Subject: robot arm for our machine-tending cells

We build machine-tending cells for small turning shops and sell them through dealers. We need a six-axis collaborative robot arm with a long-finger gripper, 4,000 a year.

The arm carries 12.5 kg at its tool face, gripper included, and reaches 1,300 mm from the base axis to the centre of the wrist. Base and shoulder turn at 120°/s, the other joints at 180°/s. Each joint makes a full turn each way; for the elbow, 145° each way is enough. It must return to a point within ±0.1 mm.

It stands on a pedestal 220 mm across, with four M8 bolts on a 170 mm circle and two 8 mm pins on the same circle. The tool face is ISO 9409-1-50-4-M6. Our control box gives 48 V and 615 W on average. Two fitters lift arm, cable and gripper, so 40 kg is the limit. Coolant mist calls for IP54.

The gripper takes steel parts of up to 2 kg, 10 to 30 mm thick, with at least 100 N. Its fingers reach 150 mm into a slot 25 mm wide. It comes off with one hand tool, and one forgotten fastener must not let it fall.

People work beside the arm. It must feel a 10 N push at the tool, and no single electronic fault may keep it driving. If power fails while it stands still, the wrist may sink 25 mm at most, and a technician must be able to free any joint by hand. Dealers must be able to change a joint's electronics without taking the arm apart.

We are a machining and assembly shop. We can't heat-treat castings, and we have nobody to match gears by hand.

## Design

**What 12.5 kg at 1,300 mm asks**

The links measure 612.7 and 571.55 mm, and the wrist centre lies 119.85 mm further out: 1,304 mm in line. With the wrist bent so that the tool face lies furthest out, 167 mm from wrist 1's axis, the payload alone asks 12.5 × 9.81 × 1.351 = 166 Nm at the shoulder. With the links, and the gripper carried on top of the payload, I estimate 299 Nm. At the elbow the payload asks 12.5 × 9.81 × 0.739 = 91 Nm, and the estimated total is 141 Nm. At wrist 1 it asks 20.5 Nm in the same pose.

**Three sizes of one joint**

Each joint is a closed module: gear, motor, brake, encoders and drive board on one axis. A single size everywhere would save drawings, but it fails on weight. The bought gear, bearing and motor pieces of the large joint weigh 4.3 kg, those of the small one 0.7 kg. Three large wrists would add 10.9 kg at 1.18 m or more, or 126 Nm, and take the shoulder to 425 Nm. So there are two large joints (Ø151), one medium (Ø118) and three small (Ø91).

The forearm runs beside the upper arm, 136.7 mm from axis to axis. That leaves 38.7 mm between the tubes, and the elbow folds to 163° before the wrist meets the shoulder.

**A gear without backlash**

A planetary gear with 3 arcminutes of play would let the wrist move 1.1 mm at full stretch, against ±0.1 mm. I choose strain wave units, which come matched from their maker. The ratio is 101, so 120°/s is 2,020 rpm and 180°/s is 3,030 rpm; the motors are wound for 2,100 and 3,100 rpm.

At 75% efficiency the motors give 4.3 × 101 × 0.75 = 326 Nm, 144 Nm and 38 Nm. The gears' average ratings cut the first two to 281 and 140 Nm. The controller's limits are 330, 150 and 54 Nm. A crossed roller bearing in each gear carries the next link.

A 17-bit code ring on the rotor gives fine position. A 20-bit ring on the output gives the true joint angle; one step of it is 0.008 mm at 1,304 mm.

**A brake that needs little power**

A disc brake with the same friction faces would have to be lifted electrically against its clamping force, 2 × 470 N in the large joint. Instead, a steel star with six teeth sits on the rotor, and a sprung 6 mm pin stands in its way. The solenoid works only against a spring of under 1 N.

The star is clamped between greased bronze washers and slips at about 5.3 Nm in the large joint, or 535 Nm at the output. Between frictions of 0.1 and 0.18 that becomes 357 to 642 Nm, which holds the arm's 299 Nm and spares the gear, good for 841 Nm for a moment. In tempered 42CrMo4, which yields at about 900 MPa, the elbow's pin would just reach yield by estimate when it catches at full speed, and if it gave way the forearm would drop. So the pins are hardened and tempered to 42 HRC, for about 1,200 MPa. One tooth is 60/101 = 0.59° at the joint. Until the pins meet their teeth, shoulder, elbow and wrist 1 together let the wrist sink up to 22 mm. The solenoid's plunger ends in a button that frees the joint by hand.

**Housings, seams and tubes**

The three-mouthed housings and the elbow bend are A356, gravity die cast on sand cores, because their inner steps can't be drawn off a metal core. They come from the foundry in T6. Seats, flanges, rims and holes are machined.

A screw head and its key don't fit beside the flange in a seam 13 mm wide, and gear or tube blocks the way to screws from inside. So on large and medium seams two forged 7075 half rings wedge 15° flanges together. Four dowels, unevenly spaced, carry the torque and fix the position: the star's highest 642 Nm at 48 mm is 3.3 kN on each 5 mm dowel, or 170 MPa, where soft steel shears at about 240 MPa. Wrist seams have eight radial M3 screws. A moulded rubber band covers each seam, and at turning seams it presses a PTFE ring on the housing.

The upper tube is Ø110 × 3 in 6063-T6. At 642 Nm its bored ends see about 27 MPa, against a yield of about 170 MPa, so strength isn't the limit. Tubes are sawn, bored, and bonded and keyed to turned ends. Caps are injection moulded in PC-ABS with 1.5° draft and sit on die-cut gaskets.

**Wires that twist**

Travel is one turn each way, so slip rings aren't needed. The 48 V supply and a data pair run through each hollow joint and twist there. Wrist 3 is the tightest: the wires have 113 mm to twist in and need 105 mm, which is why two thin AWG24 pairs run there. A stay holds the wires on each joint's axis, so the plugs feel no twist.

**Working beside people**

Each drive board has two processors. Both read the encoders and phase currents, and either alone can take off the torque and set the brake. In the tool flange a 7075 spider with four gauged beams carries nearly everything the tool feels.

**Long fingers on a short gripper**

The finger tips stand 346 mm from the tool face and 248 mm above the rails. At 138 N that puts 34 Nm on each slide, which would jam a short plain guide. Each finger therefore has two rail carriages 34 mm apart, with 1 kN on each against 2.5 kN static. One pinion drives both racks. The motor gives 2 Nm on a 9 mm radius, or about 110 N at each jaw, and 138 N at its current limit.

The gripper body is pressure die cast. The fingers are milled from 420 stainless steel and hardened. Their pads are then plated with diamond grit in nickel, which bites through oil, though it may mark parts.

The gripper has a stud that enters a coupling on the tool face. An M8 cone-point screw draws it down with 2.2 kN, and a sprung pin catches the stud if the screw is forgotten.

**Assembly and service**

Each joint is built on the bench: stator first from the cap side, then the gear from the output side, then brake, encoder plate and board. The arm grows from the foot up, with the wires fed ahead, and bands close the seams. Stays and caps follow, then the foot's cover, and the gripper comes last. For service, one cap and one stay give access to the board, with the arm standing.

**Check against the brief**

Three changes needed before release aren't in the model yet: it still has six teeth on each star, nothing that slows a joint without power until its pin catches, and a gripper lock that holds slightly less tilt than a wrist can give.

- Payload: met with a limit. At full stretch with the gripper on top, shoulder (299 Nm) and elbow (141 Nm) pass the gears' average ratings of 281 and 140 Nm, but stay under the limits of 330 and 150 Nm. That leaves the elbow only 9 Nm to accelerate with, so it is a pose to pass through slowly. With the gripper within the 12.5 kg, as asked, its estimated 1.1 kg comes off: about 284 and 133 Nm, 14% and 11% under the limits, though the shoulder still just passes its average rating. The gear ratings must be confirmed with their maker.
- Reach: met, 1,304 mm.
- Speed: to be tested under load. The motors are wound for only 2 to 4% more than the speeds asked; if load or cable drop takes more, they must be wound faster.
- Travel: met, 360° each way and 163° at the elbow. Wrist 3's wires have only 8 mm to spare, so their life in twist is to be tested.
- Repeatability: to be tested.
- Sinking at power loss: missed. The play before the pins catch is 22 mm from standstill, and whatever the stars slip as they are caught comes on top, with only 3 mm left for it. Of the play, 13.5 mm is the shoulder's; at 299 Nm, less a quarter lost in the gear, its star then slips 13.5 × 224 / (535 − 224) = 10 mm. The stars need more teeth before release, but more teeth leave the pins less time. At full speed six teeth pass the shoulder's pin 5 ms apart. For 1 ms of that the tooth covers the pin's head, and in the other 4 ms the spring lifts it about 0.7 mm from under the star; with twelve it would be 0.1 mm, less than the 0.5 mm chamfer on its head, and the star would knock it back. In elbow and wrists, with 3.3 ms from tooth to tooth, it is only about 0.2 mm even with six, so at full speed these pins may not catch, and the joint runs on. How a joint without power is slowed until its pin catches has to be worked out, and the number of teeth with it; whether the sinking then keeps within 25 mm at the washers' lowest friction, and the pins still rise in time, is to be tested. A pin that catches at full speed dents the star; both need a look after such a stop.
- Hand release: met, under the cap; the loaded star presses the shoulder's pin with only 2.2 Nm / 61 mm = 36 N. The arm must be held first, or it drops.
- Mass: met by estimate, 34.6 kg.
- Pedestal and tool face: met; the foot is Ø190, apart from its cable.
- Power: to be tested. 615 W at 48 V are 12.8 A, which the three AWG20 pairs at the base, good for 16 A, can carry.
- IP54: to be tested.
- Grip: met by estimate for oily parts, but the 100 N aren't shown; the motor gives 110 N continuous and 138 N at its limit, before the drag of rails and felt. That drag may take 10 N of the one and 38 N of the other, and has to be worked out. On smooth pads oily steel has a friction near 0.1, at which 110 N would hold 22 N against the part's 20 N, and a quick move could throw the part. For the grit I count on 0.3, or 2 × 0.3 × 110 = 66 N; that friction, and fast moves with oily parts, are to be tested.
- Part thickness: met; the opening is 38 mm. The fingers spring about 5.5 mm each at 138 N and the slides run only 1 mm past closed, so parts thinner than about 9 mm get less force.
- Slot: met, 178 mm of finger beyond its holder, 18 mm wide.
- Gripper change: met, one hexagon key. Toward its weakest side the lock screw holds 2.2 kN × 24 mm = 53 Nm of tilt, just short of a wrist's 54 Nm peak, with the catch behind it. Before release the screw must pull harder, or the stud move nearer the middle. If the screw is forgotten, the catch still overlaps the stud by 1.5 mm; what tilt it bears alone has to be worked out.
- 10 N push: to be tested.
- Single fault: provided for as to torque, but at full speed a pin may not catch, as said under sinking; to be assessed and tested.
- Electronics change: met; under cap and stay, two standoffs and a screw hold the board, and its wires are plugged.
- Volume: not shown; 4,000 arms are 24,000 joints a year, and their bench time has to be worked out.
- Shop limits: met; castings arrive treated and gears matched.

design.py (build123d, millimetres) builds the pieces and their assembly, and ends with product, the parts list, where each made piece names the folder of its shop programs. Its other words: bodies: what moves as one, the first standing still; joins: how the copies of a body hold; joints: a tree, each at 0 in the pose drawn; stops: copies that meet at the end of a range; couples: gears, screws, belts and cables; followers: pushed along until they touch; springs: their two ends; order: each copy with the way it comes from, and how far; show: about six seconds of the product at work; stands: false if it is held, hung or bolted down; mounted: what a wall, door or bench holds; beside: lies by the product; part_of: the larger machine; yearly: how many are made in a year; spec: the ratings, loads, sizes and flows of such a product; drives: what moves each axis; tools: tool points with their payload; harnesses: wires and cables with their ends, holds and runs, cut to length. Part 1 of 4:

FILE: design.py
"""Six-axis collaborative arm, 1300 mm reach and 12.5 kg payload, with an electric long-finger gripper."""

import functools
import math
from types import SimpleNamespace as Sizes

from build123d import *


# ---------------------------------------------------------------- axes
SHOULDER_HEIGHT = 180.7
UPPER_ARM = 612.7
FOREARM = 571.55
UPPER_ARM_SIDE = 176  # these three: aside of the base axis
FOREARM_SIDE = 39.3
WRIST_SIDE = 174.15
WRIST_DROP = 119.85
TOOL_REACH = 116.55
POSE = Sizes(foot=-18, base=-20, shoulder=25, elbow=-147, wrist_1=-58, wrist_2=10)
TRAVEL = 360
ELBOW_FOLD = 163  # the elbow's module has that travel too, but beyond this the wrist meets the shoulder; this stands as its range
PAYLOAD = 12.5  # kg
RATIO = 101  # flexspline of 200 teeth held, circular spline of 202 as the output

# ---------------------------------------------------------------- standard parts
PITCH = {2: 0.4, 3: 0.5, 4: 0.7, 5: 0.8, 6: 1, 8: 1.25}
CLEARANCE = {2: 2.4, 3: 3.4, 4: 4.5, 5: 5.5, 6: 6.6}
HEAD_D = {2: 3.8, 3: 5.5, 4: 7, 5: 8.5, 6: 10, 8: 13}
KEY_AF = {2: 1.5, 3: 2.5, 4: 3, 5: 4, 6: 5, 8: 6}
COUNTERBORE = {3: 6, 4: 7.5, 5: 9, 6: 11}
SINK_D = 6.9  # countersink for ISO 10642 M3
STUD = 6  # male end of an M3 standoff
SHORT_STUD = 5  # of the shortest: it ends inside the force sensor's ring, clear of the floor under it
LEAD_IN = 0.5
EDGE = 0.3
SLIP = 0.02  # these five on the radius, off or on the shaft
BOND = 0.03
PRESS = 0.015  # between ground faces
TIGHT = 0.022  # on a turned face
JOURNAL = 0.003  # k5
GRIND = 0.15  # stock that is left for the wheel
STOCK, CAST_DRAFT = 1, 1.5  # on castings

# ---------------------------------------------------------------- what all joints share
# A joint's own frame: z along its axis toward the cap, x along its side port, the origin where the two cross.
CROWN_SLOPE = 5
CAP_WALL = 2.3
CAP_DRAFT = 1.5
CAP_BEAD = ((-1.2, 1.9), (2.5, 1.75), (5.5, -2.5))  # height over the rim, and how far the bead stands out there
CAP_PANEL = Sizes(wide=22, high=20, proud=0.5, draft=3)  # raised field on the tall side of a wrist's cap, from the rim up
CAP_SCREW_IN = 7.5  # from the outside
CAP_SCREW_GRIP = 5.5
CAP_POST_D, POST_DRAFT = 6.6, 0.6
GASKET_T, GASKET_GAP = 1, 0.8
BAND_T, BAND_PROUD = 1.5, 0.2
BAND_STRETCH, BAND_SQUEEZE = 0.9, 0.2  # moulded so much under its seat's radius, and so much wider on each side
SLIDE_RING = 1.5  # square section
VEE_ANGLE, VEE_TIP, VEE_PLAY = 15, 2.5, 0.7  # flanges under the split clamps
NECK_ROOT = 1.25  # radius in the groove behind a cast flange
PILOT_LENGTH = 3
ONE_WAY = (0, 90, 180, 300)  # the dowels of a clamped seam fit in one position only
CLAMP_GAP, CLAMP_SEAT, CLAMP_NOTCH, CLAMP_SCREW = 1, 7, 8, (4, 16)
SEAM_SCREWS = 8  # radial, under each wrist band
BEARING_W, SEAL_W = 7, 4
WAVE_HIGH = 1.2  # room for the wave spring that preloads both input bearings
SNAP = Sizes(t=1.2, wide=1.75, groove=0.5, play=0.05, land=1.8)  # snap rings of the rear input bearing, which takes the wave generator's thrust both ways
SPLINE_PILOT = Sizes(wall=2.5, long=2, play=0.005)  # H6/h6: centres the circular spline in the output bearing
STATOR_LEDGE, STATOR_LUG = 1.2, 2.5  # the shoulder under the stator, and how deep the lug that clocks it lies in the deck
TUBE_WALL = 1  # of the wire tubes
KEY = Sizes(wide=3, in_shaft=1.8, in_hub=1.4)  # DIN 6885
GEAR_SCREWS = 12
CUP_WALL = 0.6
# Heights over the motor deck
SPOT_D, SPOT_DEPTH = 7, 0.5
POST, BOARD_POST = 20, 10
PLATE_T, BOARD_T = 3, 1.6
HUB_FLOOR = -2
COIL_TOP = 6
CONE_LEFT, SPRUNG = 0.3, 0.1  # of the disc springs as fitted; how far a spring is drawn into each face that it presses
STAR_Z, STAR_T, STAR_TEETH = 8.5, 1.5, 6
FRICTION = Sizes(t=1.5, wide=3.5, play=0.1, flute_d=3, flute=1.1, tabs=(60, 180, 300))  # the washer on each side of the star; its tabs lie in flutes of the hub
DISC_Z, DISC_T, DISC_GAP = 13, 2, 0.5
HEAD = Sizes(long=14, wide=16, t=4, foot=3, over=5, holes=10, hole_in=3)  # encoder read head; over: how far it lies over the disc
PLATE_Z = POST - SPOT_DEPTH
BOARD_Z = PLATE_Z + PLATE_T + BOARD_POST
PIN = Sizes(d=6, head_d=10, head_t=3, top=7.5, stroke=3, spot=8.5)  # brake pin, drawn released
PIN_VENT = Sizes(flat=PIN.d / 2 - 0.3, end=-PIN.head_t - 2)  # the flat along its shank: from its axis, and from the top of its head
# The board pulls the 12 V coil in with 48 V for 50 ms, and then holds it at a quarter of the time, 2 W. At its full gap it gives 3.5 N cold, and 1.7 N at 110 C on 44 V;
# it holds 1.8 N when hot. The spring presses with 0.5 N when set, over five times the weight of pin and plunger, and with 0.93 N when released.
SOLENOID = Sizes(d=12, long=16, nose=6, nose_long=7, nut=(10, 3), rod=2, core_d=6, core=8, ohms=72, hot=1.7, cold=3.5)
SPRING = Sizes(wire=0.4, outer=7.8, coils=4.5, free=11.5, fitted=PIN.top - PIN.head_t + SPOT_DEPTH)
TUBE_BEARING = Sizes(wide=4, ring=0.9, flange=0.8, over=0.75)  # flanged ball bearing under the output's code ring
DISC_HUB = Sizes(wall=3, high=2.8, screw_z=1.2, screws=(150, 210))  # of that ring; heights over its back
HEAT_BLOCK = Sizes(long=32, wide=10, high=8.5, screws=10, pad=1.8)  # under the inverter's transistors
STAY = Sizes(t=2, wide=9.5, eye=17, hole=9, lip=1.5)  # holds the bus on the joint's axis, over the board


def joint_size(**given):
    """One size of joint: the given sizes, and the heights and radii that follow from them."""
    j = Sizes(**given)
    j.r = j.d / 2
    j.clamped = hasattr(j, "neck_r")
    j.under_band = j.r + BAND_PROUD - BAND_T
    j.reach = j.band / 2 if j.clamped else j.band  # of a male flange, from the band's edge to the mating face
    j.mate = -j.out - j.reach
    j.ring_top = j.seat + j.ring_w
    j.race_top = j.ring_top + j.race_w
    j.hat_top = j.race_top + j.hat_t
    j.shoulder = j.hat_top + j.rear_t
    j.rear_bearing = j.shoulder - 3 - SEAL_W - BEARING_W
    j.front_seal = j.seat - BEARING_W - 0.5 - SEAL_W
    j.nose = min(j.mate - (PILOT_LENGTH if j.clamped else 0), j.front_seal - j.tube_seat - 1)
    j.slip_gap = FRICTION.t + j.slip.count * j.slip.t + CONE_LEFT  # from the hub's shoulder to the star
    j.stack_low = j.shoulder + 1.5 + j.coil
    j.deck = j.stack_low + j.stack + j.coil - COIL_TOP
    j.tube_low, j.tube_top = j.nose + 1, j.deck + BOARD_Z + 1.5
    j.pin_r = j.motor_d / 2 + 5
    j.star_r = j.pin_r - 1.75
    j.post_r = j.r - j.wall - 4  # the standoffs' corners clear the star by 1.5 or more, however they are turned
    j.board_r = j.r - 12.5
    j.board_post_r = j.board_r - 4
    j.tie_post_r = j.board_r + 3.5
    j.cap_screw_r = j.r - CAP_SCREW_IN
    return j


# The first line of each size is its outside
# rated: the lesser of the motor at 75 % efficiency and the gear's largest average torque; peak: the controller's limit, at which a phase carries phase_amps.
# The full payload on top of the gripper, at full stretch, takes shoulder and elbow a little over their rated torques: it is a pose to pass through, not one to work in.
# slip: the disc springs of the brake. At a friction of 0.15 the stars slip at 5.3, 2.6 and 1.0 N m. Greased bronze on the phosphated star keeps within 0.1 to 0.18;
# from 0.09 to 0.2 they hold the full load, and stay under the gears' momentary torques of 841, 369 and 143 N m.
# Gears and output bearings have the catalogue's diameters and bolt circles of the hat sets 32, 25 and 17; the last bears 51 N m on average and 70 at its repeated peak.
LARGE = joint_size(
    name="Large", d=151, out=81, band=13, port=82, crotch=5, flank=30, rim=54.5, rim_slope=20.5, crown=88.5, crown_edge=10, cap_screws={30: 16, 90: 35, 150: 50, 210: 50, 270: 35, 330: 16},
    wall=4.5, web=9, neck_r=60, vee_r=64.5, pilot_r=40, clamp_screw_r=69, dowel=(5, 10), dowel_r=48, dowels=ONE_WAY,
    gear=32, pitch_d=81.3, gear_d=142, gear_pcd=132, gear_screw=(5, 45), seat=-72, ring_d=110, ring_w=14, ring_pcd=100, ring_screw=(5, 35), ring_screws=12, ring_start=15,
    race_d=118, race_w=27, hat_t=3.5, rear_t=6, shaft_d=30, shaft_bore=24, bearing="6806", seal_d=38, tube_d=20, tube_seat=6, tube_bearing=27, key=10,
    motor_d=115, stack=25, coil=6.5, gap_d=87, rotor_bore=72, slots=24, poles=28, motor="4.3 N m, 48 V, wound for 2100 rpm",
    brake_d=35, slip=Sizes(d=47, t=0.8, free=1.8, newtons=470, count=2, grams=4.7), clip=(33, 1.5), disc_r=27, plate_r=45, posts=(60, 180, 300), brake_at=120, leads_at=240, heads_at=(163, 197),
    encoders_at=(163, 197), centre_socket=(30, 330), bus_pins=4, phase_leads=2, phase_wire="AWG18", phase_amps=17.7, pin_long=23, heat_r=43, bundle=4,
    grams=Sizes(ring=470, cup=270, cam=290, outer=960, inner=1040, stack=600, coils=321, rotor=367), rated=281, peak=330, speed=120)
MEDIUM = joint_size(
    name="Elbow", d=118, out=63, band=13, port=69, crotch=4, flank=24, rim=38, rim_slope=24.5, crown=66.5, crown_edge=9, cap_screws={45: 16, 135: 40, 225: 40, 315: 16},
    wall=4, web=7.5, neck_r=45, vee_r=48.8, pilot_r=29, clamp_screw_r=52.8, dowel=(4, 10), dowel_r=35, dowels=ONE_WAY,
    gear=25, pitch_d=63.5, gear_d=110, gear_pcd=102, gear_screw=(4, 35), seat=-61, ring_d=85, ring_w=10, ring_pcd=75, ring_screw=(4, 20), ring_screws=12, ring_start=15,
    race_d=90, race_w=21, hat_t=3, rear_t=4.5, shaft_d=25, shaft_bore=19.5, bearing="6805", seal_d=33, tube_d=17, tube_seat=8, tube_bearing=23, key=8,
    motor_d=85, stack=18, coil=5.5, gap_d=63, rotor_bore=51, slots=18, poles=20, motor="1.9 N m, 48 V, wound for 3100 rpm",
    brake_d=30, slip=Sizes(d=42, t=0.8, free=1.8, newtons=530, count=1, grams=4.1), clip=(28.6, 1.5), disc_r=23, plate_r=35, posts=(60, 180, 300), brake_at=90, leads_at=270, heads_at=(155, 205),
    encoders_at=(155, 205), centre_socket=(26, 35), bus_pins=3, phase_leads=2, phase_wire="AWG20", phase_amps=11.9, pin_long=LARGE.pin_long, heat_r=29.5, bundle=2.6,
    grams=Sizes(ring=190, cup=130, cam=140, outer=480, inner=470, stack=273, coils=160, rotor=155), rated=140, peak=150, speed=180)
SMALL = joint_size(
    name="Wrist", d=91, out=55, band=10, port=54.85, crotch=3.5, flank=18, rim=32, rim_slope=23, crown=55, crown_edge=8, cap_screws={60: 16, 180: 35, 300: 16},
    wall=3.5, spigot_r=41, lip_r=34, dowel=(3, 8), dowel_r=37.5, dowels=(90,),
    gear=17, pitch_d=43.2, gear_d=80, gear_pcd=74, gear_screw=(3, 25), seat=-51.5, ring_d=60, ring_w=7.5, ring_pcd=54, ring_screw=(3, 25), ring_screws=12, ring_start=15,
    race_d=64, race_w=14, hat_t=2.5, rear_t=4, shaft_d=20, shaft_bore=16.2, bearing="6804", seal_d=28, tube_d=15, tube_seat=4.5, tube_bearing=21, key=6,
    motor_d=60, stack=10, coil=4.5, gap_d=43, rotor_bore=33, slots=18, poles=20, motor="0.5 N m, 48 V, wound for 3100 rpm",
    brake_d=25, slip=Sizes(d=35, t=0.6, free=1.35, newtons=230, count=1, grams=2.1), clip=(23.9, 1.2), disc_r=19, plate_r=29, posts=(30, 150, 270), brake_at=90, leads_at=240, heads_at=(122, 208),
    encoders_at=(124, 190), centre_socket=(22, 320), bus_pins=3, phase_leads=1, phase_wire="AWG22", phase_amps=4.3, pin_long=18, heat_r=None, bundle=MEDIUM.bundle,
    grams=Sizes(ring=74, cup=53, cam=43, outer=180, inner=150, stack=92, coils=48, rotor=54), rated=37, peak=54, speed=180)
LONG_PORT = WRIST_SIDE - FOREARM_SIDE - SMALL.out - SMALL.band  # wrist 2

# ---------------------------------------------------------------- foot, links
FOOT = Sizes(d=190, rim=16, cone_top=68, top=SHOULDER_HEIGHT + LARGE.mate, pcd=170, hole=8.5, pocket_at=50.5, pocket_r=12, pocket_floor=20,
             pin_d=8, pin_depth=8.5, pin_slot=2, room_r=70, cover_d=156, cover_t=2.5, cover_pcd=147, cable_z=12, bush_d=15, earth_r=47)
FOOT.recess = EDGE + FOOT.cover_t + GASKET_GAP
BASE_CABLE_D, PIGTAIL = 12.1, 300
UPPER_TUBE = Sizes(d=110, wall=3, start=38, end=16)  # start, end: from the mating faces
FORE_TUBE = Sizes(d=86, wall=2.5, start=32, end=20)
TUBE_LAP, TUBE_SKIM, TUBE_BOND = 22, 0.3, 0.08  # bonded ends
LINK_KEY = Sizes(long=LARGE.key, at=8, way=15)  # clocks each end in its tube, on the line that the arm's weight doesn't strain; from the tube's end
FLARE_LAND, FLARE_BLEND = 4, 12
BEND_R = UPPER_ARM_SIDE - FOREARM_SIDE - MEDIUM.out - MEDIUM.band
UPPER_SPAN = (LARGE.port + LARGE.reach, UPPER_ARM - MEDIUM.port - MEDIUM.reach)  # mating faces along the link
FORE_SPAN = (BEND_R + MEDIUM.reach, FOREARM - SMALL.port)
UPPER_TUBE.long = UPPER_SPAN[1] - UPPER_SPAN[0] - UPPER_TUBE.start - UPPER_TUBE.end
FORE_TUBE.long = FORE_SPAN[1] - FORE_SPAN[0] - FORE_TUBE.start - FORE_TUBE.end

# ---------------------------------------------------------------- tool flange: z out of the tool face, x toward the connector
ISO_FACE = Sizes(d=63, proud=6.5, pcd=50, thread=6, thread_depth=8, recess_d=31.5, depth=6.2, pin_d=6, sink_d=8, pin_sink_d=7)  # ISO 9409-1-50-4-M6
ISO_FACE.tap_depth = ISO_FACE.thread_depth + 1.5 * PITCH[ISO_FACE.thread]
TOOL = Sizes(d=90, back=-TOOL_REACH - SMALL.mate, socket_z=-29.6, flat_r=42.5, flat_w=12,
             room_r=39.5, floor=-18, seal_z=-10, post=5, board_r=39, post_angles=(67.5, 157.5, 292.5), notch=(16, 22), lead_hole=9)
TIE_POST = Sizes(long=16, r=6, angle=45, tie=14)  # on the tool board, beside the bus socket: the twist of wrist 3 ends at its tie
SPIDER = Sizes(t=6, hub_r=16, ring_r=32, beam=7, pcd=71.5, hub_pcd=22, bore=10, corner=3.5, gauge_r=20.5, lead_r=23, dowel=(4, 10))
BLADE = Sizes(at=28, t=1, long=22, slot=3)  # the flexure across the outer end of each beam, and the slot that frees it from the ring

# ---------------------------------------------------------------- gripper: z out of the tool face, the fingers open along x
COUPLING = Sizes(d=72, high=22, floor=12.5, pilot=4, dowel=5.5, cable_y=-10, cable_z=6, cable_hole=6,
                 land_r=28, relief=0.3, slot=1)  # the gripper bears on the land round the rim only
LOCK = Sizes(z=14.5, button_d=5, button=11,  # the changer's safety catch, along x
             d=8, tail=-19, floor=-32, stroke=7, waist_d=4.8, waist=8, keeper=22)
LOCK_SPRING = Sizes(wire=0.6, outer=7.4, coils=5, free=19, fitted=LOCK.tail - LOCK.floor)
LOCK_STUD = Sizes(d=14, y=9.5, low=5, head_d=22, head_t=3, flat=8.5, dowel_x=-25)
LOCK_SCREW = Sizes(d=8, long=20, tip=2, seat_d=8.5, pilot=2.5, lift=0.5)
CONTACTS = Sizes(y=-12.5, d=14, low=14, top=21, well=12, floor=2.5, pitch=2.2, key_d=2, seal=1.5, seal_d=20, seal_gap=1.2)
PADS = Sizes(d=12, long=10, hole=12.2, flange_d=16, flange_t=1.5, nut=(14, 3))
BODY = Sizes(neck_d=69, wedge=30, wedge_long=12, head_low=70, long=92, wide=72, corner=13, front=117, wall=3, floor=5, boss=(38, 30.5),
             rebate=2, dowel_x=41.5, dowel_deep=5.2, rib=(3, 2.5))
BODY.rim = BODY.front - GASKET_GAP  # the floor of the gasket's rebate
COVER_T = 3
DOWEL_SLOT = Sizes(long=0.5, wide=SMALL.dowel[0] + 2 * SLIP)  # in the cover, for its second dowel; long: between its centres
STROKE, OVERTRAVEL = 19, 1  # each finger; its slide can go on past where the tips meet, so that they press on thin work too
WIPER = Sizes(t=1.5, gap=1.2, wide=2.4)
RACK = Sizes(middle=-STROKE / 2, long=63, back=25, high=7, screws=4.5, screw_y=17.5, dowels=28)
RACK.top = BODY.front - WIPER.gap
RACK.low = RACK.top - RACK.high
SLIDE_T, SLIDE_W, SLIDE_SEAT = 5.6, 22, 2.5
RAIL = Sizes(y=15.5, long=83, wide=9, high=6.5, waist=7.4, pitch=20, holes=4, sink=3.5)  # miniature profile rail, size 9
CARRIAGE = Sizes(long=28.9, block=18.9, wide=20, low=2, top=10, holes=(10, 15), deep=3, apart=34)  # two to a finger: 1 kN on each at the full grip, of 2.5 kN static
GUIDE = Sizes(long=68, wide=64, wall=4.5, lip=6, t=5.5, land=1, screws=(24, 29), posts=(29, 23))
GUIDE.floor = RACK.low - SLIDE_T - CARRIAGE.top
GUIDE.low = GUIDE.floor - GUIDE.t
PINION = Sizes(module=1, teeth=18, low=RACK.low + 0.5, wide=6, bore=8, flat=3)
GRIP_MOTOR = Sizes(d=42, long=50, pilot_d=18, pcd=28)
GRIP_BOARD = Sizes(long=80, wide=59, corner=13)
JAW = Sizes(tail=-20, start=1.5, end=26, low=122, top=131, corner=2, inside=4.5, tenon=18, tenon_w=8, play=0.3)
FINGER = Sizes(wide=18, gap=OVERTRAVEL, pad=14, notch_d=5, notch_z=250, shape=((6, 132), (6, 194), (8.5, 196.5), (8.5, 263), (4.5, 267), (4.5, 346)))
HOLDER = Sizes(inner=FINGER.shape[0][0], outer=11.5, tail=-9.5, rib=4, side=23, foot=138.6, top=168, heel_screw=6, screws=(139, 157))

UP = (Align.CENTER, Align.CENTER, Align.MIN)
DOWN = (Align.CENTER, Align.CENTER, Align.MAX)


# ================================================================ helpers
def tan(degrees):
    return math.tan(math.radians(degrees))


def radial(r, degrees, z=0):
    return r * math.cos(math.radians(degrees)), r * math.sin(math.radians(degrees)), z


def spaced(count, start=0):
    return [start + k * 360 / count for k in range(count)]


def frame(origin, x, z):
    return Location(Plane(origin=origin, x_dir=x, z_dir=z))


def upward(r, angles, z):
    return [Rot(0, 0, a) * Pos(r, 0, z) for a in angles]


def downward(r, angles, z):
    return [place * Rot(180, 0, 0) for place in upward(r, angles, z)]


def outward(r, angles, z):
    return [place * Rot(0, 90, 0) for place in upward(r, angles, z)]


def sloped(z, slope):
    """A plane through the axis at height z that rises toward the side port."""
    return Plane(origin=(0, 0, z), x_dir=(1, 0, tan(slope)), z_dir=(-tan(slope), 0, 1))


def path(corners):
    """Corners (r, z), (r, z, chamfer) or (r, z, 0, radius) as steps (point, centre of the arc that ends there, or None)."""
    steps = []
    for k, corner in enumerate(corners):
        here = Vector(corner[:2])
        if len(corner) == 2:
            steps.append((here, None))
            continue
        back, on = ((Vector(corners[k + n][:2]) - here).normalized() for n in (-1, 1))
        half = math.radians(back.get_angle(on)) / 2
        leg = corner[2] or corner[3] / math.tan(half)
        steps += [(here + back * leg, None), (here + on * leg, None if corner[2] else here + (back + on).normalized() * (corner[3] / math.sin(half)))]
    return [((p.X, p.Y), None if c is None else (c.X, c.Y)) for p, c in steps]


def half_section(corners, inside=(), plane=Plane.XZ):
    """Half section of a round piece: its outside and its inside, both listed upward."""
    steps = path(corners) + path(inside[::-1])
    with BuildSketch(plane) as half:
        with BuildLine():
            for (a, _), (b, centre) in zip(steps, steps[1:] + steps[:1]):
                if centre:
                    middle = (Vector(a) + Vector(b)) / 2 - Vector(centre)
                    ThreePointArc(a, Vector(centre) + middle.normalized() * math.dist(a, centre), b)
                elif math.dist(a, b) > 1e-6:
                    Line(a, b)
        make_face()
    return half.sketch


def ring_section(inner, outer, low, high, edge=0.0):
    with BuildSketch(Plane.XZ) as half:
        with Locations((inner, low)):
            Rectangle(outer - inner, high - low, align=Align.MIN)
        if edge:
            chamfer(half.vertices().filter_by(lambda v: v.X > 0), edge)
    return half.sketch


def ends(corners, lead, side=1):
    """A wall, listed upward, with a chamfer at both ends; side is -1 for a bore."""
    (r0, z0), *between, (r1, z1) = corners
    return [(r0 - side * lead, z0), (r0, z0 + lead), *between, (r1, z1 - lead), (r1 - side * lead, z1)]


def drilled(d, depth, above=0.0):
    """Holes at the current locations, flat at the bottom."""
    with Locations((0, 0, above)):
        Cylinder(d / 2, depth + above, align=DOWN, mode=Mode.SUBTRACT)


def pointed(d, depth):
    """Holes at the current locations that end in the drill's point."""
    drilled(d, depth)
    with Locations((0, 0, -depth)):
        Cone(0.1, d / 2 - 0.1, 0.28 * d, align=DOWN, mode=Mode.SUBTRACT)


def tapped(d, depth, above=0.0):
    """Blind threads at the current locations, drilled three pitches deeper."""
    drilled(d, depth, above)
    drilled(d - PITCH[d], depth + 3 * PITCH[d])


def countersunk(depth):
    """Seats for M3 countersunk screws at the current locations."""
    drilled(CLEARANCE[3], depth)
    with Locations((0, 0, 0.2)):
        Cone(1, SINK_D / 2 + 0.2, SINK_D / 2 - 0.8, align=DOWN, mode=Mode.SUBTRACT)


def tee(r, low, high, reach, crotch, flank):
    """A barrel along z with a branch of the same diameter along x. The blend between them has the radius crotch at the throat, and flank at the sides."""
    far = r + 1
    toe = flank + (r + crotch - flank) * far / r
    with BuildPart() as barrel:
        with Locations((0, 0, low)):
            Cylinder(r, high - low, align=UP)
        with BuildSketch(Plane.XZ):
            Polygon((0, -flank), (far, -toe), (far, toe), (0, flank), align=None)
        extrude(amount=far, both=True, mode=Mode.SUBTRACT)
    with BuildPart() as branch:
        with BuildSketch(Plane.YZ):
            Circle(r)
        extrude(amount=reach)
        with BuildSketch(Plane.XZ):
            Polygon((flank, 0), (toe, far), (-1, far), (-1, -far), (toe, -far), align=None)
        extrude(amount=far, both=True, mode=Mode.SUBTRACT)
    skin = [face for body, axis in ((barrel, Axis.Z), (branch, Axis.X)) for kind in (GeomType.CYLINDER, axis) for face in body.faces().filter_by(kind)]
    quarter = (1, math.sqrt(0.5), 1)
    for y in (-r, r):
        for s in (-1, 1):
            rows = [[(w, v, s * end), (w, v, s * w), (end, v, s * w)] for w, v, end in ((r, 0, r + crotch), (r, y, r + crotch), (0, y, flank))]
            skin.append(Face.make_bezier_surface(rows, [[a * b for b in quarter] for a in quarter]))
        skin.append(Face(Wire([Edge.make_line((0, y, -flank), (0, y, flank)), *(Edge.make_tangent_arc((0, y, s * flank), (0, 0, -s), (flank, y, 0)) for s in (-1, 1))])))
    return Solid(Shell(skin)).fix()


ALONG_PORT = Plane(origin=(0, 0, 0), x_dir=(0, 0, -1), z_dir=(0, -1, 0))  # a half section whose axis is x


# ================================================================ seams
def vee_root(j):
    return VEE_TIP + (j.vee_r - j.neck_r) * tan(VEE_ANGLE)


def male_outside(j, mate):
    """The flange that enters a seam, from its nose up to where its straight neck or spigot begins."""
    if j.clamped:
        pilot = j.pilot_r - SLIP
        return [(pilot - LEAD_IN, mate - PILOT_LENGTH), (pilot, mate - PILOT_LENGTH + LEAD_IN), (pilot, mate), (j.vee_r, mate, EDGE), (j.vee_r, mate + VEE_TIP), (j.neck_r, mate + vee_root(j))]
    return [(j.spigot_r - SLIP - LEAD_IN, mate), (j.spigot_r - SLIP, mate + LEAD_IN)]


def female_outside(j, edge):
    """The flange or collar that takes it, from the band's edge upward."""
    if j.clamped:
        mate = edge + j.reach
        return [(j.neck_r, edge, 0, NECK_ROOT), (j.neck_r, mate - vee_root(j), 0, NECK_ROOT), (j.vee_r, mate - VEE_TIP), (j.vee_r, mate - EDGE), (j.vee_r - EDGE, mate)]
    top = edge + j.band - 0.5
    return [(j.under_band, edge), (j.under_band, top - EDGE), (j.under_band - EDGE, top)]


def female_inside(j, edge):
    if j.clamped:
        return [(j.pilot_r, edge + j.reach - LEAD_IN), (j.pilot_r + LEAD_IN, edge + j.reach)]
    top = edge + j.band - 0.5
    return [(j.spigot_r, edge), (j.spigot_r, top - LEAD_IN), (j.spigot_r + LEAD_IN, top)]


def port_bore(j):
    return j.pilot_r if j.clamped else j.lip_r


def port_top(j, edge):
    return female_outside(j, edge)[-1][1]


def port_stub(j, edge):
    """A female flange as it is cast."""
    r = (j.vee_r if j.clamped else j.under_band) + STOCK
    return [(0, edge), (r, edge), (r, port_top(j, edge) + STOCK), (0, port_top(j, edge) + STOCK)]


def port_lip(j, edge):
    """What the core leaves standing behind a female flange."""
    bore, back = port_bore(j) - STOCK, edge - (j.web if j.clamped else j.wall)
    behind = [(bore, edge - 0.5), (j.dowel_r + 3, edge - 0.5), (j.neck_r - 3, back)] if j.clamped else [(bore, back)]
    return [*behind, (j.r + 1, back), (j.r + 1, edge + 40), (bore, edge + 40)]


def port_cut(j, edge):
    """What the lathe takes off a cast female flange."""
    back, top = edge - (1 if j.clamped else j.wall + 0.5), port_top(j, edge) + 2 * STOCK
    return [(j.r + 1, edge), *female_outside(j, edge), *female_inside(j, edge)[::-1], *[(port_bore(j), edge)] * (not j.clamped), (port_bore(j), back), (0, back), (0, top), (j.r + 1, top)]


SEAM_ANGLES = spaced(SEAM_SCREWS, 22.5)


def clamp_profile(j):
    half, inner, bottom = j.band / 2 - 0.5, j.neck_r + VEE_PLAY, j.vee_r + VEE_PLAY
    mouth, floor = (VEE_TIP + (j.vee_r - r) * tan(VEE_ANGLE) for r in (inner, bottom))
    return ends([(j.under_band, -half), (j.under_band, half)], EDGE), ends([(inner, -half), (inner, -mouth), (bottom, -floor), (bottom, floor), (inner, mouth), (inner, half)], EDGE, -1)


def clamp_screw_seat(j):
    return frame((j.clamp_screw_r, CLAMP_SEAT, 0), (1, 0, 0), (0, 1, 0))


def clamp_thread(j):
    return frame((-j.clamp_screw_r, CLAMP_GAP / 2, 0), (1, 0, 0), (0, -1, 0))


def make_clamp_half(j):
    """Two of these, drawn together by two screws, wedge the flanges of a seam against each other."""
    with BuildPart() as clamp:
        revolve(half_section(*clamp_profile(j)), Axis.Z)
        split(bisect_by=Plane.XZ.offset(-CLAMP_GAP / 2), keep=Keep.BOTTOM)
        with Locations(clamp_screw_seat(j)):
            drilled(CLEARANCE[CLAMP_SCREW[0]], CLAMP_SEAT)
        with BuildSketch(Plane(clamp_screw_seat(j) * Pos(CLAMP_NOTCH / 2, 0))):  # room for the screw's head
            SlotCenterToCenter(CLAMP_NOTCH, CLAMP_NOTCH)
        extrude(amount=j.r, mode=Mode.SUBTRACT)
        with Locations(clamp_thread(j)):
            tapped(CLAMP_SCREW[0], CLAMP_SCREW[1] - CLAMP_SEAT + 1)
    return clamp.part


def make_band(j):
    with BuildPart() as band:
        revolve(ring_section(j.under_band - BAND_STRETCH, j.r + BAND_PROUD, -BAND_SQUEEZE, j.band + BAND_SQUEEZE, EDGE), Axis.Z)
    return band.part


def slide_ring_profile(j):
    """It floats on its seat, and the band's edge presses it on the housing."""
    bore = j.r - SLIDE_RING + 0.05
    return [(j.r, 0), (j.r, SLIDE_RING)], [(bore, 0), (bore, SLIDE_RING - EDGE), (bore + EDGE, SLIDE_RING)]


def make_slide_ring(j):
    with BuildPart() as ring:
        revolve(half_section(*slide_ring_profile(j)), Axis.Z)
    return ring.part


# ================================================================ housing and cap
def rim_height(j, r, angle):
    return j.rim + radial(r, angle)[0] * tan(j.rim_slope)


def cap_seats(j):
    """Where the cap's posts stand in the housing's lugs."""
    return [Pos(radial(j.cap_screw_r, a, rim_height(j, j.cap_screw_r, a) - 2)) for a in j.cap_screws]


def gear_bore(j):
    """Seats of gear unit and stator, from the output end up; the stator comes from the cap's side and stops on its ledge."""
    mouth, gear, stator, ledge = -j.out + EDGE, j.gear_d / 2, j.motor_d / 2 + BOND, j.motor_d / 2 - STATOR_LEDGE
    return [(gear + LEAD_IN, mouth), (gear, mouth + LEAD_IN), (gear, j.shoulder), (ledge, j.shoulder, LEAD_IN), (ledge, j.stack_low), (stator, j.stack_low), (stator, j.deck - 1.5), (stator + 0.6, j.deck + 1)]


def stator_lug(j):
    return Pos(j.motor_d / 2 + 1, 0, j.deck - STATOR_LUG)


def pin_bore(j):
    return j.pin_long + PIN.head_t - PIN.top + 1.5


def slide_ring_seat(j):
    return [(j.r - SLIDE_RING, -j.out + EDGE), (j.r - SLIDE_RING, -j.out + SLIDE_RING), (j.r + 1, -j.out + SLIDE_RING)]


def gear_thread_depth(j):
    return j.gear_screw[1] - (j.shoulder - j.ring_top - 0.5) + 1.5


GEAR_ANGLES = spaced(GEAR_SCREWS, 15)
CORE_PRINT = 15


@functools.cache
def housing_skin(name, port):
    j = SIZES[name]
    with BuildPart() as skin:
        add(tee(j.r, -j.out - STOCK, j.crown + 10, port + STOCK, j.crotch, j.flank))
        split(bisect_by=sloped(j.rim + STOCK, j.rim_slope), keep=Keep.BOTTOM)
        revolve(half_section(port_stub(j, port), plane=ALONG_PORT), Axis.X)
    return skin.part


@functools.cache
def housing_core(name, port):
    """The room inside a housing as it is cast, with a print at each of its three mouths."""
    j = SIZES[name]
    low, gear, stator = -j.out - CORE_PRINT, j.gear_d / 2 - STOCK, j.motor_d / 2 - STOCK
    with BuildPart() as core:
        add(tee(j.r - j.wall, low, j.crown + 10, port_top(j, port) + CORE_PRINT, j.crotch + j.wall, j.flank))
        revolve(half_section([(gear, low - 1), (gear, j.shoulder - STOCK), (stator - STATOR_LEDGE, j.shoulder - STOCK), (stator - STATOR_LEDGE, j.stack_low),
                              (stator, j.deck), (j.r - 0.5, j.deck), (j.r - 0.5, low - 1)]), Axis.Z, mode=Mode.SUBTRACT)
        revolve(half_section(port_lip(j, port), plane=ALONG_PORT), Axis.X, mode=Mode.SUBTRACT)
        with BuildPart(mode=Mode.SUBTRACT):  # lugs for the cap's screws
            with Locations(*[seat * Pos(0, 0, -11) for seat in cap_seats(j)]):
                Cylinder(4.6, 20, align=UP)
            split(bisect_by=sloped(j.rim + STOCK, j.rim_slope), keep=Keep.BOTTOM)
    return core.part


SIZES = {j.name: j for j in (LARGE, MEDIUM, SMALL)}


def make_housing(j, port=None):
    port = port or j.port
    with BuildPart() as housing:
        add(housing_skin(j.name, port))
        add(housing_core(j.name, port), mode=Mode.SUBTRACT)
        split(bisect_by=sloped(j.rim, j.rim_slope), keep=Keep.BOTTOM)
        below, bore = -j.out - 2 * STOCK, gear_bore(j)
        revolve(half_section([(0, below), (j.r + 1, below), *slide_ring_seat(j)[::-1], *bore, (0, bore[-1][1])]), Axis.Z, mode=Mode.SUBTRACT)
        revolve(half_section(port_cut(j, port), plane=ALONG_PORT), Axis.X, mode=Mode.SUBTRACT)
        with Locations(*downward(j.gear_pcd / 2, GEAR_ANGLES, j.shoulder)):
            tapped(j.gear_screw[0], gear_thread_depth(j))
        with Locations(*upward(j.post_r, j.posts, j.deck - SPOT_DEPTH)):
            drilled(SPOT_D, 0, above=1)
            tapped(3, STUD + 1)
        with Locations(*upward(j.pin_r, [j.brake_at], j.deck - SPOT_DEPTH)):
            drilled(PIN.spot, 0, above=1)
            pointed(PIN.d, pin_bore(j))
            Cone(PIN.d / 2 - EDGE, PIN.d / 2 + EDGE, 2 * EDGE, align=DOWN, mode=Mode.SUBTRACT)
        with Locations(stator_lug(j)):
            drilled(SPOT_D, 0, above=STATOR_LUG + 1)
        with Locations(*cap_seats(j)):
            drilled(SPOT_D, 0, above=5)
            tapped(3, CAP_SCREW_GRIP + 1)
        if j.clamped:
            with Locations(*[port_frame(port + j.reach) * place for place in upward(j.dowel_r, j.dowels, 0)]):
                drilled(j.dowel[0] + 2 * SLIP, j.reach + 1)
        else:
            with Locations(*[port_frame(port) * place for place in upward(j.dowel_r, j.dowels, 0)]):
                drilled(j.dowel[0] + 2 * SLIP, j.wall + 0.5)
            with Locations(*[port_frame(port) * place for place in outward(j.under_band, SEAM_ANGLES, j.band / 2)]):
                countersunk(4)
    return housing.part


def port_frame(x):
    """A seam's frame on the side port: z out of the port, x along the joint's axis."""
    return frame((x, 0, 0), (0, 0, 1), (1, 0, 0))


def rim_ellipse(j, height, out):
    """A ring of the cap that is parallel to the rim, and round as seen along the axis."""
    with BuildSketch(sloped(j.rim + height, j.rim_slope)) as ring:
        Ellipse((j.r + out) / math.cos(math.radians(j.rim_slope)), j.r + out)
    return ring.sketch


def cap_dome(j, less):
    with BuildPart() as dome:
        Cone(j.r + 0.4 - less, j.r + 0.4 - less - j.d * tan(CAP_DRAFT), j.d, align=UP)
        split(bisect_by=sloped(j.crown - less, CROWN_SLOPE), keep=Keep.BOTTOM)
        fillet(dome.faces().sort_by(Axis.Z)[-1].edges(), j.crown_edge - less)
    return dome.part


def cap_screw_heads(j):
    return [seat * Pos(0, 0, long - CAP_SCREW_GRIP) for seat, long in zip(cap_seats(j), j.cap_screws.values())]


def cap_skin(j):
    with BuildPart() as skin:
        if j is SMALL:
            add(cap_dome(j, -CAP_PANEL.proud))
            with BuildSketch(Plane.YZ):
                with Locations((0, rim_height(j, j.r, 180))):
                    Trapezoid(CAP_PANEL.wide, CAP_PANEL.high, 90 - CAP_PANEL.draft, align=(Align.CENTER, Align.MIN))
            extrude(amount=-j.d, mode=Mode.INTERSECT)
        add(cap_dome(j, 0))
        split(bisect_by=sloped(j.rim + 1.5, j.rim_slope))
        loft([rim_ellipse(j, *ring) for ring in CAP_BEAD], ruled=True)
        with Locations(*cap_screw_heads(j)):
            Cone(3.1, 3.5, 15, align=UP, mode=Mode.SUBTRACT)
    return skin.part


def cap_room(j):
    post, hole = CAP_POST_D / 2, CLEARANCE[3] / 2
    with BuildPart() as room:
        add(cap_dome(j, CAP_WALL))
        split(bisect_by=sloped(j.rim, j.rim_slope))
        loft([rim_ellipse(j, 0, -1), rim_ellipse(j, 3.2, -4.6)])
        for (angle, long), seat, head in zip(j.cap_screws.items(), cap_seats(j), cap_screw_heads(j)):
            high = long - CAP_SCREW_GRIP
            with Locations(seat):
                Cone(post, post + high * tan(POST_DRAFT), high, align=UP, mode=Mode.SUBTRACT)
            with Locations(head * Pos(0, 0, -1.8)):
                Cone(4.7, 5.1, 15, align=UP, mode=Mode.SUBTRACT)
            with BuildSketch(Plane(seat * Rot(0, 0, angle) * Pos(5, 0, 6))):  # rib from the post to the wall
                Rectangle(8, 1.6)
            extrude(amount=high + 8, taper=-0.6, mode=Mode.SUBTRACT)
        loft([rim_ellipse(j, -3, 0.4), rim_ellipse(j, GASKET_GAP / math.cos(math.radians(j.rim_slope)), 0.3)])  # rebate for rim and gasket
        with Locations(*cap_seats(j)):
            Cone(post, post + 5 * tan(POST_DRAFT), 5, align=UP, mode=Mode.SUBTRACT)
        for long, seat in zip(j.cap_screws.values(), cap_seats(j)):
            with Locations(seat):
                Cone(hole + (long - CAP_SCREW_GRIP) * tan(POST_DRAFT), hole, long - CAP_SCREW_GRIP, align=UP)
    return room.part


def make_cap(j):
    with BuildPart() as cap:
        add(cap_skin(j))
        add(cap_room(j), mode=Mode.SUBTRACT)
    return cap.part


def make_gasket(j):
    stretch = 1 / math.cos(math.radians(j.rim_slope))
    with BuildPart() as gasket:
        with BuildSketch():
            Ellipse(j.r * stretch, j.r)
            Ellipse((j.r - 3.5) * stretch, j.r - 3.5, mode=Mode.SUBTRACT)
        extrude(amount=GASKET_T)
    return gasket.part


# ================================================================ gear unit
def bearing_r(j):
    return j.shaft_d / 2 + 6


def bearing_seat(j):
    return bearing_r(j) - 0.005  # K7


def output_flange_profile(j):
    top, tube = j.seat + 2.5, j.tube_d / 2
    male, floor = male_outside(j, j.mate), j.seat - BEARING_W - WAVE_HIGH
    boss = [(j.seal_d / 2 + 2, j.nose), (j.seal_d / 2 + 4, male[0][1])] * (j.nose < male[0][1])
    sliding = bearing_r(j) + 0.01  # G7: this bearing floats on its wave spring
    if j.clamped:
        outside = [*boss, *male, (j.neck_r, top - EDGE), (j.neck_r - EDGE, top)]
    else:
        lip = j.ring_d / 2 + 2.5
        outside = [*boss, *male, (j.spigot_r - SLIP, -j.out, EDGE), (lip, -j.out), (lip, top - EDGE), (lip - EDGE, top)]
    inside = ends([(tube - TUBE_WALL, j.nose), (tube - TUBE_WALL, j.tube_low), (tube - TIGHT, j.tube_low), (tube - TIGHT, j.front_seal, EDGE), (j.seal_d / 2, j.front_seal), (j.seal_d / 2, floor, EDGE),
                   (sliding, floor), (sliding, j.seat, LEAD_IN), (j.ring_d / 2, j.seat), (j.ring_d / 2, top)], LEAD_IN, -1)
    return outside, inside


def output_screw_seats(j):
    return downward(j.ring_pcd / 2, spaced(j.ring_screws, j.ring_start), j.mate + j.ring_screw[0] + 0.5)


def dowel_depth(j):
    return j.dowel[1] / 2 + 0.5


def dowel_hole(j):
    return dowel_depth(j) + EDGE


SEAM_THREAD = 6.5
TOOL_KEY = Sizes(proud=2.8, place=outward(SMALL.spigot_r, [0], SMALL.mate + SMALL.band / 2)[0])  # the dowel that clocks the tool flange on wrist 3
TOOL_KEY.deep = SMALL.dowel[1] - TOOL_KEY.proud


def make_output_flange(j):
    with BuildPart() as flange:
        revolve(half_section(*output_flange_profile(j)), Axis.Z)
        with Locations(*output_screw_seats(j)):
            drilled(CLEARANCE[j.ring_screw[0]], j.seat - j.mate)
            drilled(COUNTERBORE[j.ring_screw[0]], 0, above=10)
        with Locations(*downward(j.dowel_r, j.dowels, j.mate)):
            drilled(j.dowel[0], dowel_hole(j))
        if not j.clamped:
            with Locations(*outward(j.spigot_r, SEAM_ANGLES, j.mate + j.band / 2)):
                tapped(3, SEAM_THREAD)
            with Locations(TOOL_KEY.place):
                pointed(j.dowel[0], TOOL_KEY.deep)
    return flange.part


def rear_plate_profile(j):
    boss, rim, lip = bearing_r(j) + 3, j.gear_d / 2 - SLIP, j.shaft_d / 2 + 1
    bore, groove, seat, ring = bearing_seat(j), bearing_r(j) + SNAP.groove, j.rear_bearing + BEARING_W, j.rear_bearing - SNAP.t - SNAP.play
    outside = ends([(boss, ring - SNAP.land), (boss, j.hat_top), (rim, j.hat_top, EDGE), (rim, j.shoulder)], LEAD_IN)
    inside = ends([(bore, ring - SNAP.land), (bore, ring), (groove, ring), (groove, j.rear_bearing), (bore, j.rear_bearing), (bore, seat),
                   (j.seal_d / 2, seat, LEAD_IN), (j.seal_d / 2, j.shoulder - 1), (lip, j.shoulder - 1), (lip, j.shoulder)], EDGE, -1)
    return outside, inside


def snap_ring(inner):
    with BuildPart() as ring:
        revolve(ring_section(inner, inner + SNAP.wide, 0, SNAP.t), Axis.Z, 340)
    return ring.part


def make_bore_ring(j):
    return snap_ring(bearing_r(j) + SNAP.groove - SNAP.wide)


def make_shaft_ring(j):
    return snap_ring(j.shaft_d / 2 - SNAP.groove)


def make_rear_plate(j):
    with BuildPart() as plate:
        revolve(half_section(*rear_plate_profile(j)), Axis.Z)
        with Locations(*upward(j.gear_pcd / 2, GEAR_ANGLES, j.shoulder)):
            drilled(CLEARANCE[j.gear_screw[0]], j.rear_t)
    return plate.part


def cam_seat_r(j):
    return j.shaft_d / 2 + 1.5


def hub_seat_r(j):
    return j.shaft_d / 2 - 0.5


def key_seat(j):
    """On the floor of the input shaft's keyway."""
    return outward(cam_seat_r(j) - KEY.in_shaft, [0], j.ring_top - 0.5 - j.key / 2)[0]


def input_shaft_profile(j, stock=0.0, grooved=True):
    r, cam, hub, collar = j.shaft_d / 2 + JOURNAL + stock, cam_seat_r(j) - SLIP + stock, hub_seat_r(j) + PRESS + stock, j.shaft_d / 2 + 3
    low, top, ring, root = j.front_seal + 0.4, j.deck + DISC_Z + DISC_T, j.rear_bearing + BEARING_W, j.shaft_d / 2 - SNAP.groove
    groove = [(r, ring), (root, ring), (root, ring + SNAP.t + SNAP.play), (r, ring + SNAP.t + SNAP.play)] * grooved
    outside = ends([(r, low), (r, j.seat), (cam, j.seat, EDGE), (cam, j.ring_top), (collar, j.ring_top, EDGE), (collar, j.ring_top + 2, EDGE), (cam_seat_r(j), j.ring_top + 2), (cam_seat_r(j), j.rear_bearing, EDGE),
                    (r, j.rear_bearing), *groove, (r, j.deck + HUB_FLOOR), (hub, j.deck + HUB_FLOOR + r - hub), (hub, top)], 0.4 + stock)
    return outside, ends([(j.shaft_bore / 2, low), (j.shaft_bore / 2, top)], EDGE, -1)


def make_input_shaft(j):
    with BuildPart() as shaft:
        revolve(half_section(*input_shaft_profile(j)), Axis.Z)
        with BuildSketch(Plane(key_seat(j))):
            SlotOverall(j.key, KEY.wide)
        extrude(amount=KEY.wide, mode=Mode.SUBTRACT)
    return shaft.part


def make_key(j):
    with BuildPart() as key:
        with BuildSketch():
            SlotOverall(j.key, KEY.wide)
        extrude(amount=KEY.wide)
    return key.part


def spline_pilot_r(j):
    return j.pitch_d / 2 + SPLINE_PILOT.wall


def make_circular_spline(j):
    with BuildPart() as ring:
        revolve(ring_section(j.pitch_d / 2 + 0.8, spline_pilot_r(j) - SPLINE_PILOT.play, j.ring_top - 1, j.ring_top + SPLINE_PILOT.long, EDGE), Axis.Z)
        revolve(ring_section(j.pitch_d / 2 + 0.1, j.ring_d / 2 - SLIP, j.seat, j.ring_top, 0.4), Axis.Z)  # the fine teeth are drawn smooth
        with Locations(*upward(j.ring_pcd / 2, spaced(j.ring_screws, j.ring_start), j.ring_top)):
            drilled(CLEARANCE[j.ring_screw[0]], j.ring_w)
    return ring.part


def make_flexspline(j):
    """Hat-shaped: toothed sleeve, diaphragm and bolted brim."""
    outer, brim, rim = j.pitch_d / 2 - 0.1, j.race_d / 2 + 0.8, j.gear_d / 2 - SLIP
    inner, top = outer - CUP_WALL, j.hat_top - 0.6
    with BuildPart() as hat:
        revolve(half_section([(outer, j.seat + 0.5), (outer, top - CUP_WALL, 0, 1), (brim, top - CUP_WALL), (brim, j.race_top), (rim, j.race_top), (rim, j.hat_top)],
                        [(inner, j.seat + 0.5), (inner, top, 0, 1 + CUP_WALL), (brim, top), (brim, j.hat_top)]), Axis.Z)
        with Locations(*upward(j.gear_pcd / 2, GEAR_ANGLES, j.hat_top)):
            drilled(CLEARANCE[j.gear_screw[0]], j.hat_t)
    return hat.part

def make_wave_generator(j):
    """Oval cam in its thin ball bearing; the oval is a few tenths and isn't drawn."""
    balls, half = 0.41 * j.pitch_d, 0.025 * j.pitch_d
    with BuildPart() as cam:
        revolve(ring_section(cam_seat_r(j), j.pitch_d / 2 - 0.2 - CUP_WALL, j.seat + 0.8, j.ring_top, 0.4), Axis.Z)
        for low in (j.seat, j.ring_top - 1.5):  # between the races
            revolve(ring_section(balls - half, balls + half, low, low + 2.3), Axis.Z, mode=Mode.SUBTRACT)
        with Locations((cam_seat_r(j), 0, j.seat)):
            Box(2 * KEY.in_hub, KEY.wide + SLIP, j.ring_w, align=UP, mode=Mode.SUBTRACT)
    return cam.part


def make_roller_outer_ring(j):
    r, low, middle, vee = j.race_d / 2 + 0.03, j.ring_top + 0.5, j.ring_top + j.race_w / 2, j.race_w / 8
    with BuildPart() as ring:
        revolve(half_section(ends([(j.gear_d / 2 - SLIP, low), (j.gear_d / 2 - SLIP, j.race_top)], EDGE), [(r, low), (r, middle - vee), (r - vee, middle), (r, middle + vee), (r, j.race_top)]), Axis.Z)
        with Locations(*upward(j.gear_pcd / 2, GEAR_ANGLES, j.race_top)):
            drilled(CLEARANCE[j.gear_screw[0]], j.race_w)
    return ring.part


def inner_ring_thread(j):
    return j.ring_screw[1] - (j.ring_top - j.mate - j.ring_screw[0] - 0.5) + 1.5


def make_roller_inner_ring(j):
    r, top, middle, vee = j.race_d / 2 - 0.03, j.race_top - 0.5, j.ring_top + j.race_w / 2, j.race_w / 8
    bore, pilot, floor = j.pitch_d / 2 + 1.5, spline_pilot_r(j), j.ring_top + SPLINE_PILOT.long + 0.5
    with BuildPart() as ring:
        revolve(half_section([(r, j.ring_top), (r, middle - vee), (r - vee, middle), (r, middle + vee), (r, top)], ends([(pilot, j.ring_top), (pilot, floor), (bore, floor), (bore, top)], EDGE, -1)), Axis.Z)
        with Locations(*downward(j.ring_pcd / 2, spaced(j.ring_screws, j.ring_start), j.ring_top)):
            drilled(j.ring_screw[0], inner_ring_thread(j))
    return ring.part


def make_bearing_inner(j):
    with BuildPart() as ring:
        revolve(ring_section(j.shaft_d / 2, j.shaft_d / 2 + 1.9, 0, BEARING_W, EDGE), Axis.Z)
    return ring.part


def make_bearing_outer(j):
    with BuildPart() as ring:
        revolve(ring_section(bearing_r(j) - 1.9, bearing_r(j), 0, BEARING_W, EDGE), Axis.Z)
        revolve(ring_section(j.shaft_d / 2 + 1.95, bearing_r(j) - 1, EDGE, BEARING_W - EDGE), Axis.Z)  # balls and shields
    return ring.part


def make_shaft_seal(j):
    r, outer = j.shaft_d / 2 - 0.15, j.seal_d / 2 + 0.1  # lip and rim as they are before fitting
    with BuildPart() as seal:
        revolve(half_section([(r + 0.6, 0), (outer, 0, EDGE), (outer, SEAL_W), (outer - 1, SEAL_W), (outer - 1, 1), (r + 1.4, 1), (r + 0.9, 3.2), (r, 3.2), (r, 2.6)]), Axis.Z)
    return seal.part


def wire_tube_profile(j, stock=0.0):
    r, bore = j.tube_d / 2 + JOURNAL + stock, j.tube_d / 2 - TUBE_WALL
    return ends([(r, j.tube_low), (r, j.tube_top)], EDGE + stock), ends([(bore, j.tube_low), (bore, j.tube_top)], EDGE, -1)


def make_wire_tube(j):
    """Shields the wires from the input shaft, and brings the output angle back to the encoder."""
    with BuildPart() as tube:
        revolve(half_section(*wire_tube_profile(j)), Axis.Z)
    return tube.part


def make_tube_grommet(j):
    r = j.tube_d / 2
    with BuildPart() as grommet:
        revolve(half_section([(0.975 * r, -2), (r + 1, -2), (r + 1, 1.2, 0, 0.9), (r - TUBE_WALL, 1.2, 0, 0.9), (r - TUBE_WALL, 0), (0.975 * r, 0)]), Axis.Z)
    return grommet.part


# ================================================================ motor, brake, encoders
def make_stator_stack(j):
    with BuildPart() as stack:
        with BuildSketch(Plane.XY.offset(j.stack_low)):
            Circle(j.motor_d / 2)
            Circle(j.gap_d / 2, mode=Mode.SUBTRACT)
            with PolarLocations(j.gap_d / 2, j.slots):
                Rectangle(2.4, 1.2, mode=Mode.SUBTRACT)
        extrude(amount=j.stack)
        with Locations(stator_lug(j)):
            Cylinder(SPOT_D / 2 - 0.1, j.stack_low + j.stack - j.deck + STATOR_LUG, align=UP)
    return stack.part


def coil_r(j):
    return j.motor_d / 2 - 2.5


def make_stator_windings(j):
    inner = j.gap_d / 2 + 1.3
    with BuildPart() as coils:
        for low, crown in ((j.stack_low - j.coil, j.stack_low - j.coil), (j.stack_low + j.stack, j.deck + COIL_TOP)):
            revolve(ring_section(inner, coil_r(j), low, low + j.coil, 1), Axis.Z)
            with Locations(*upward((inner + coil_r(j)) / 2, spaced(j.slots), crown)):
                Box(coil_r(j) - inner + 2, 1, 1.6, mode=Mode.SUBTRACT)  # between the coils
    return coils.part


def make_rotor(j):
    outer = j.gap_d / 2 - 0.6
    with BuildPart() as rotor:
        with BuildSketch(Plane.XY.offset(j.stack_low - 2)):
            Circle(outer)
            Circle(j.rotor_bore / 2, mode=Mode.SUBTRACT)
            with PolarLocations(outer, j.poles):
                Rectangle(4, 0.5, mode=Mode.SUBTRACT)  # between the magnets
        extrude(amount=j.stack + 4)
    return rotor.part


CLIP_Z = STAR_Z + STAR_T + FRICTION.t


def hub_rim_r(j):
    return j.rotor_bore / 2 + 1.5


def rotor_hub_profile(j, stock=0.0):
    seat, brake, (groove_d, clip_t) = j.rotor_bore / 2 - BOND, j.brake_d / 2 - SLIP, j.clip
    low, collar, star, top = j.stack_low - 2, j.stack_low + j.stack + 2, j.deck + STAR_Z, j.deck + DISC_Z + DISC_T
    rim, cup, clip = hub_rim_r(j), j.rotor_bore / 2 - 3, j.deck + CLIP_Z
    outside = ends([(seat, low), (seat, collar - 1.5), (seat - EDGE, collar - 1.5), (seat - EDGE, collar), (rim, collar), (rim, star - j.slip_gap, EDGE), (brake, star - j.slip_gap), (brake, clip - 0.1), (groove_d / 2, clip - 0.1),
                    (groove_d / 2, clip + clip_t), (brake, clip + clip_t), (brake, top)], EDGE)
    bore, floor = hub_seat_r(j) - stock, j.deck + HUB_FLOOR
    return outside, [(cup + EDGE, low), (cup, low + EDGE), (cup, floor, 0, 1), (bore, floor, LEAD_IN + stock), (bore, top - EDGE - stock), (bore + EDGE + stock, top)]


def flutes(j, z):
    return upward((j.brake_d + FRICTION.flute_d) / 2 - FRICTION.flute, FRICTION.tabs, z)


def flute_floor(j):
    return j.deck + STAR_Z - FRICTION.t - LEAD_IN


def make_rotor_hub(j):
    """The disc springs shear the land behind the circlip with only 5 MPa."""
    with BuildPart() as hub:
        revolve(half_section(*rotor_hub_profile(j)), Axis.Z)
        with Locations(*flutes(j, flute_floor(j))):
            drilled(FRICTION.flute_d, 0, above=DISC_Z)
    return hub.part


def friction_washer_bore(j):
    with BuildSketch() as bore:
        Circle(j.brake_d / 2 + FRICTION.play)
        with Locations(*flutes(j, 0)):
            Circle(FRICTION.flute_d / 2 - FRICTION.play, mode=Mode.SUBTRACT)
    return bore.sketch


def make_friction_washer(j):
    """Fitted with grease. It turns with the hub, so only the star slips, and nothing rubs on the springs or the circlip."""
    with BuildPart() as washer:
        Cylinder(j.brake_d / 2 + FRICTION.wide, FRICTION.t, align=UP)
        extrude(friction_washer_bore(j), FRICTION.t, mode=Mode.SUBTRACT)
    return washer.part


def star_outline(j):
    """Corners (x, y, radius) of the brake star."""
    half = math.degrees(2 / j.star_r)
    return [(*radial(r, tooth + turn)[:2], round_) for tooth in spaced(STAR_TEETH)
            for r, turn, round_ in ((j.star_r - 5, -1.6 * half, 5), (j.star_r, -half, 1), (j.star_r, half, 1), (j.star_r - 5, 1.6 * half, 5), (j.slip.d / 2 + 1, 180 / STAR_TEETH, 8))]


def rounded(corners):
    """A flat outline from corners (x, y, radius)."""
    start = tuple((a + b) / 2 for a, b in zip(corners[0][:2], corners[-1][:2]))
    return half_section([start, *((x, y, 0, r) for x, y, r in corners), start], plane=Plane.XY).clean()


def make_brake_star(j):
    with BuildPart() as star:
        extrude(rounded(star_outline(j)), STAR_T, dir=(0, 0, 1))
        Hole(j.brake_d / 2 + 0.1)
    return star.part


def make_disc_spring(j):
    """Drawn nearly as flat as it sits. Its inner edge presses right under the circlip, so its force doesn't dish the star."""
    inner, outer, t, cone = j.brake_d / 2 + 0.25, j.slip.d / 2, j.slip.t, CONE_LEFT + 2 * SPRUNG
    with BuildPart() as disc:
        revolve(half_section([(inner, cone), (outer, 0), (outer, t), (inner, cone + t)]), Axis.Z)
    return disc.part


def make_wave_washer(j):
    """Four waves, drawn a little higher than the gap that it presses in."""
    t = 0.4
    wave = (WAVE_HIGH - t) / 2 + SPRUNG
    rims = [Edge.make_spline([radial(r, a, wave + wave * math.cos(math.radians(4 * a))) for a in spaced(32)], periodic=True) for r in (bearing_r(j) - 1.7, bearing_r(j) - 0.1)]
    with BuildPart() as washer:
        extrude(Face.make_surface_from_curves(*rims), amount=t, dir=(0, 0, 1))
    return washer.part


def make_circlip(j):
    groove_d, t = j.clip
    with BuildPart() as clip:
        with BuildSketch():
            with Locations((-0.6, 0)):
                Circle(groove_d / 2 + 2.8)
            with Locations(*[radial(groove_d / 2 + 2.3, a) for a in (-12, 12)]):
                Circle(2.2)
                Circle(1, mode=Mode.SUBTRACT)
            Circle(groove_d / 2, mode=Mode.SUBTRACT)
            Rectangle(groove_d, 2, align=(Align.MIN, Align.CENTER), mode=Mode.SUBTRACT)
        extrude(amount=t)
    return clip.part


def brake_pin_profile(j, stock=0.0):
    shank, tip = PIN.d / 2 - 0.03 + stock, -PIN.head_t - j.pin_long
    return ends([(shank, tip), (shank, -PIN.head_t, 0, 0.5), (PIN.head_d / 2, -PIN.head_t), (PIN.head_d / 2, 0)], LEAD_IN), [(0, tip), (0, 0)]


def make_brake_pin(j):
    """Guided by the housing alone: the solenoid only pushes on its head. The flat vents the blind bore, so no suction holds the pin back from the star."""
    with BuildPart() as pin:
        revolve(half_section(*brake_pin_profile(j)), Axis.Z)
        with Locations((PIN_VENT.flat, 0, PIN_VENT.end)):
            Box(PIN.d, PIN.d, j.pin_long, align=(Align.MIN, Align.CENTER, Align.MAX), mode=Mode.SUBTRACT)
    return pin.part


def coil_spring(size):
    with BuildPart() as spring:
        revolve(ring_section(size.outer / 2 - size.wire, size.outer / 2, 0, size.fitted), Axis.Z)
    return spring.part


def make_brake_spring():
    return coil_spring(SPRING)


def make_solenoid():
    with BuildPart() as body:
        Cylinder(SOLENOID.d / 2, SOLENOID.long, align=UP)
        Cylinder(SOLENOID.nose / 2, SOLENOID.nose_long, align=DOWN)
        with Locations((0, 0, 3)):
            Cylinder(SOLENOID.core_d / 2 + 0.05, SOLENOID.core + PIN.stroke, align=UP, mode=Mode.SUBTRACT)
        Hole(SOLENOID.rod / 2 + 0.05)
    return body.part


def make_thin_nut(d, across, high):
    with BuildPart() as nut:
        with BuildSketch():
            RegularPolygon(across / 2, 6, major_radius=False)
        extrude(amount=high)
        Hole(d / 2)
    return nut.part


ROD_END = PIN.top - PLATE_Z - PLATE_T


def make_solenoid_plunger():
    """Drawn pulled in; its upper end is the button that frees the brake by hand."""
    with BuildPart() as plunger:
        with Locations((0, 0, ROD_END)):
            Cylinder(SOLENOID.rod / 2, SOLENOID.long + 1 - ROD_END, align=UP)
        with Locations((0, 0, 3)):
            Cylinder(SOLENOID.core_d / 2, SOLENOID.core, align=UP)
    return plunger.part


def make_motor_disc(j):
    """Its steel back lies on the brake's circlip, which sets the reading gap."""
    with BuildPart() as disc:
        revolve(ring_section(j.brake_d / 2, j.disc_r, CLIP_Z + j.clip[1] - DISC_Z, DISC_T), Axis.Z)
    return disc.part


def disc_screws(j):
    return outward(j.tube_d / 2 + DISC_HUB.wall, DISC_HUB.screws, DISC_T + DISC_HUB.screw_z)
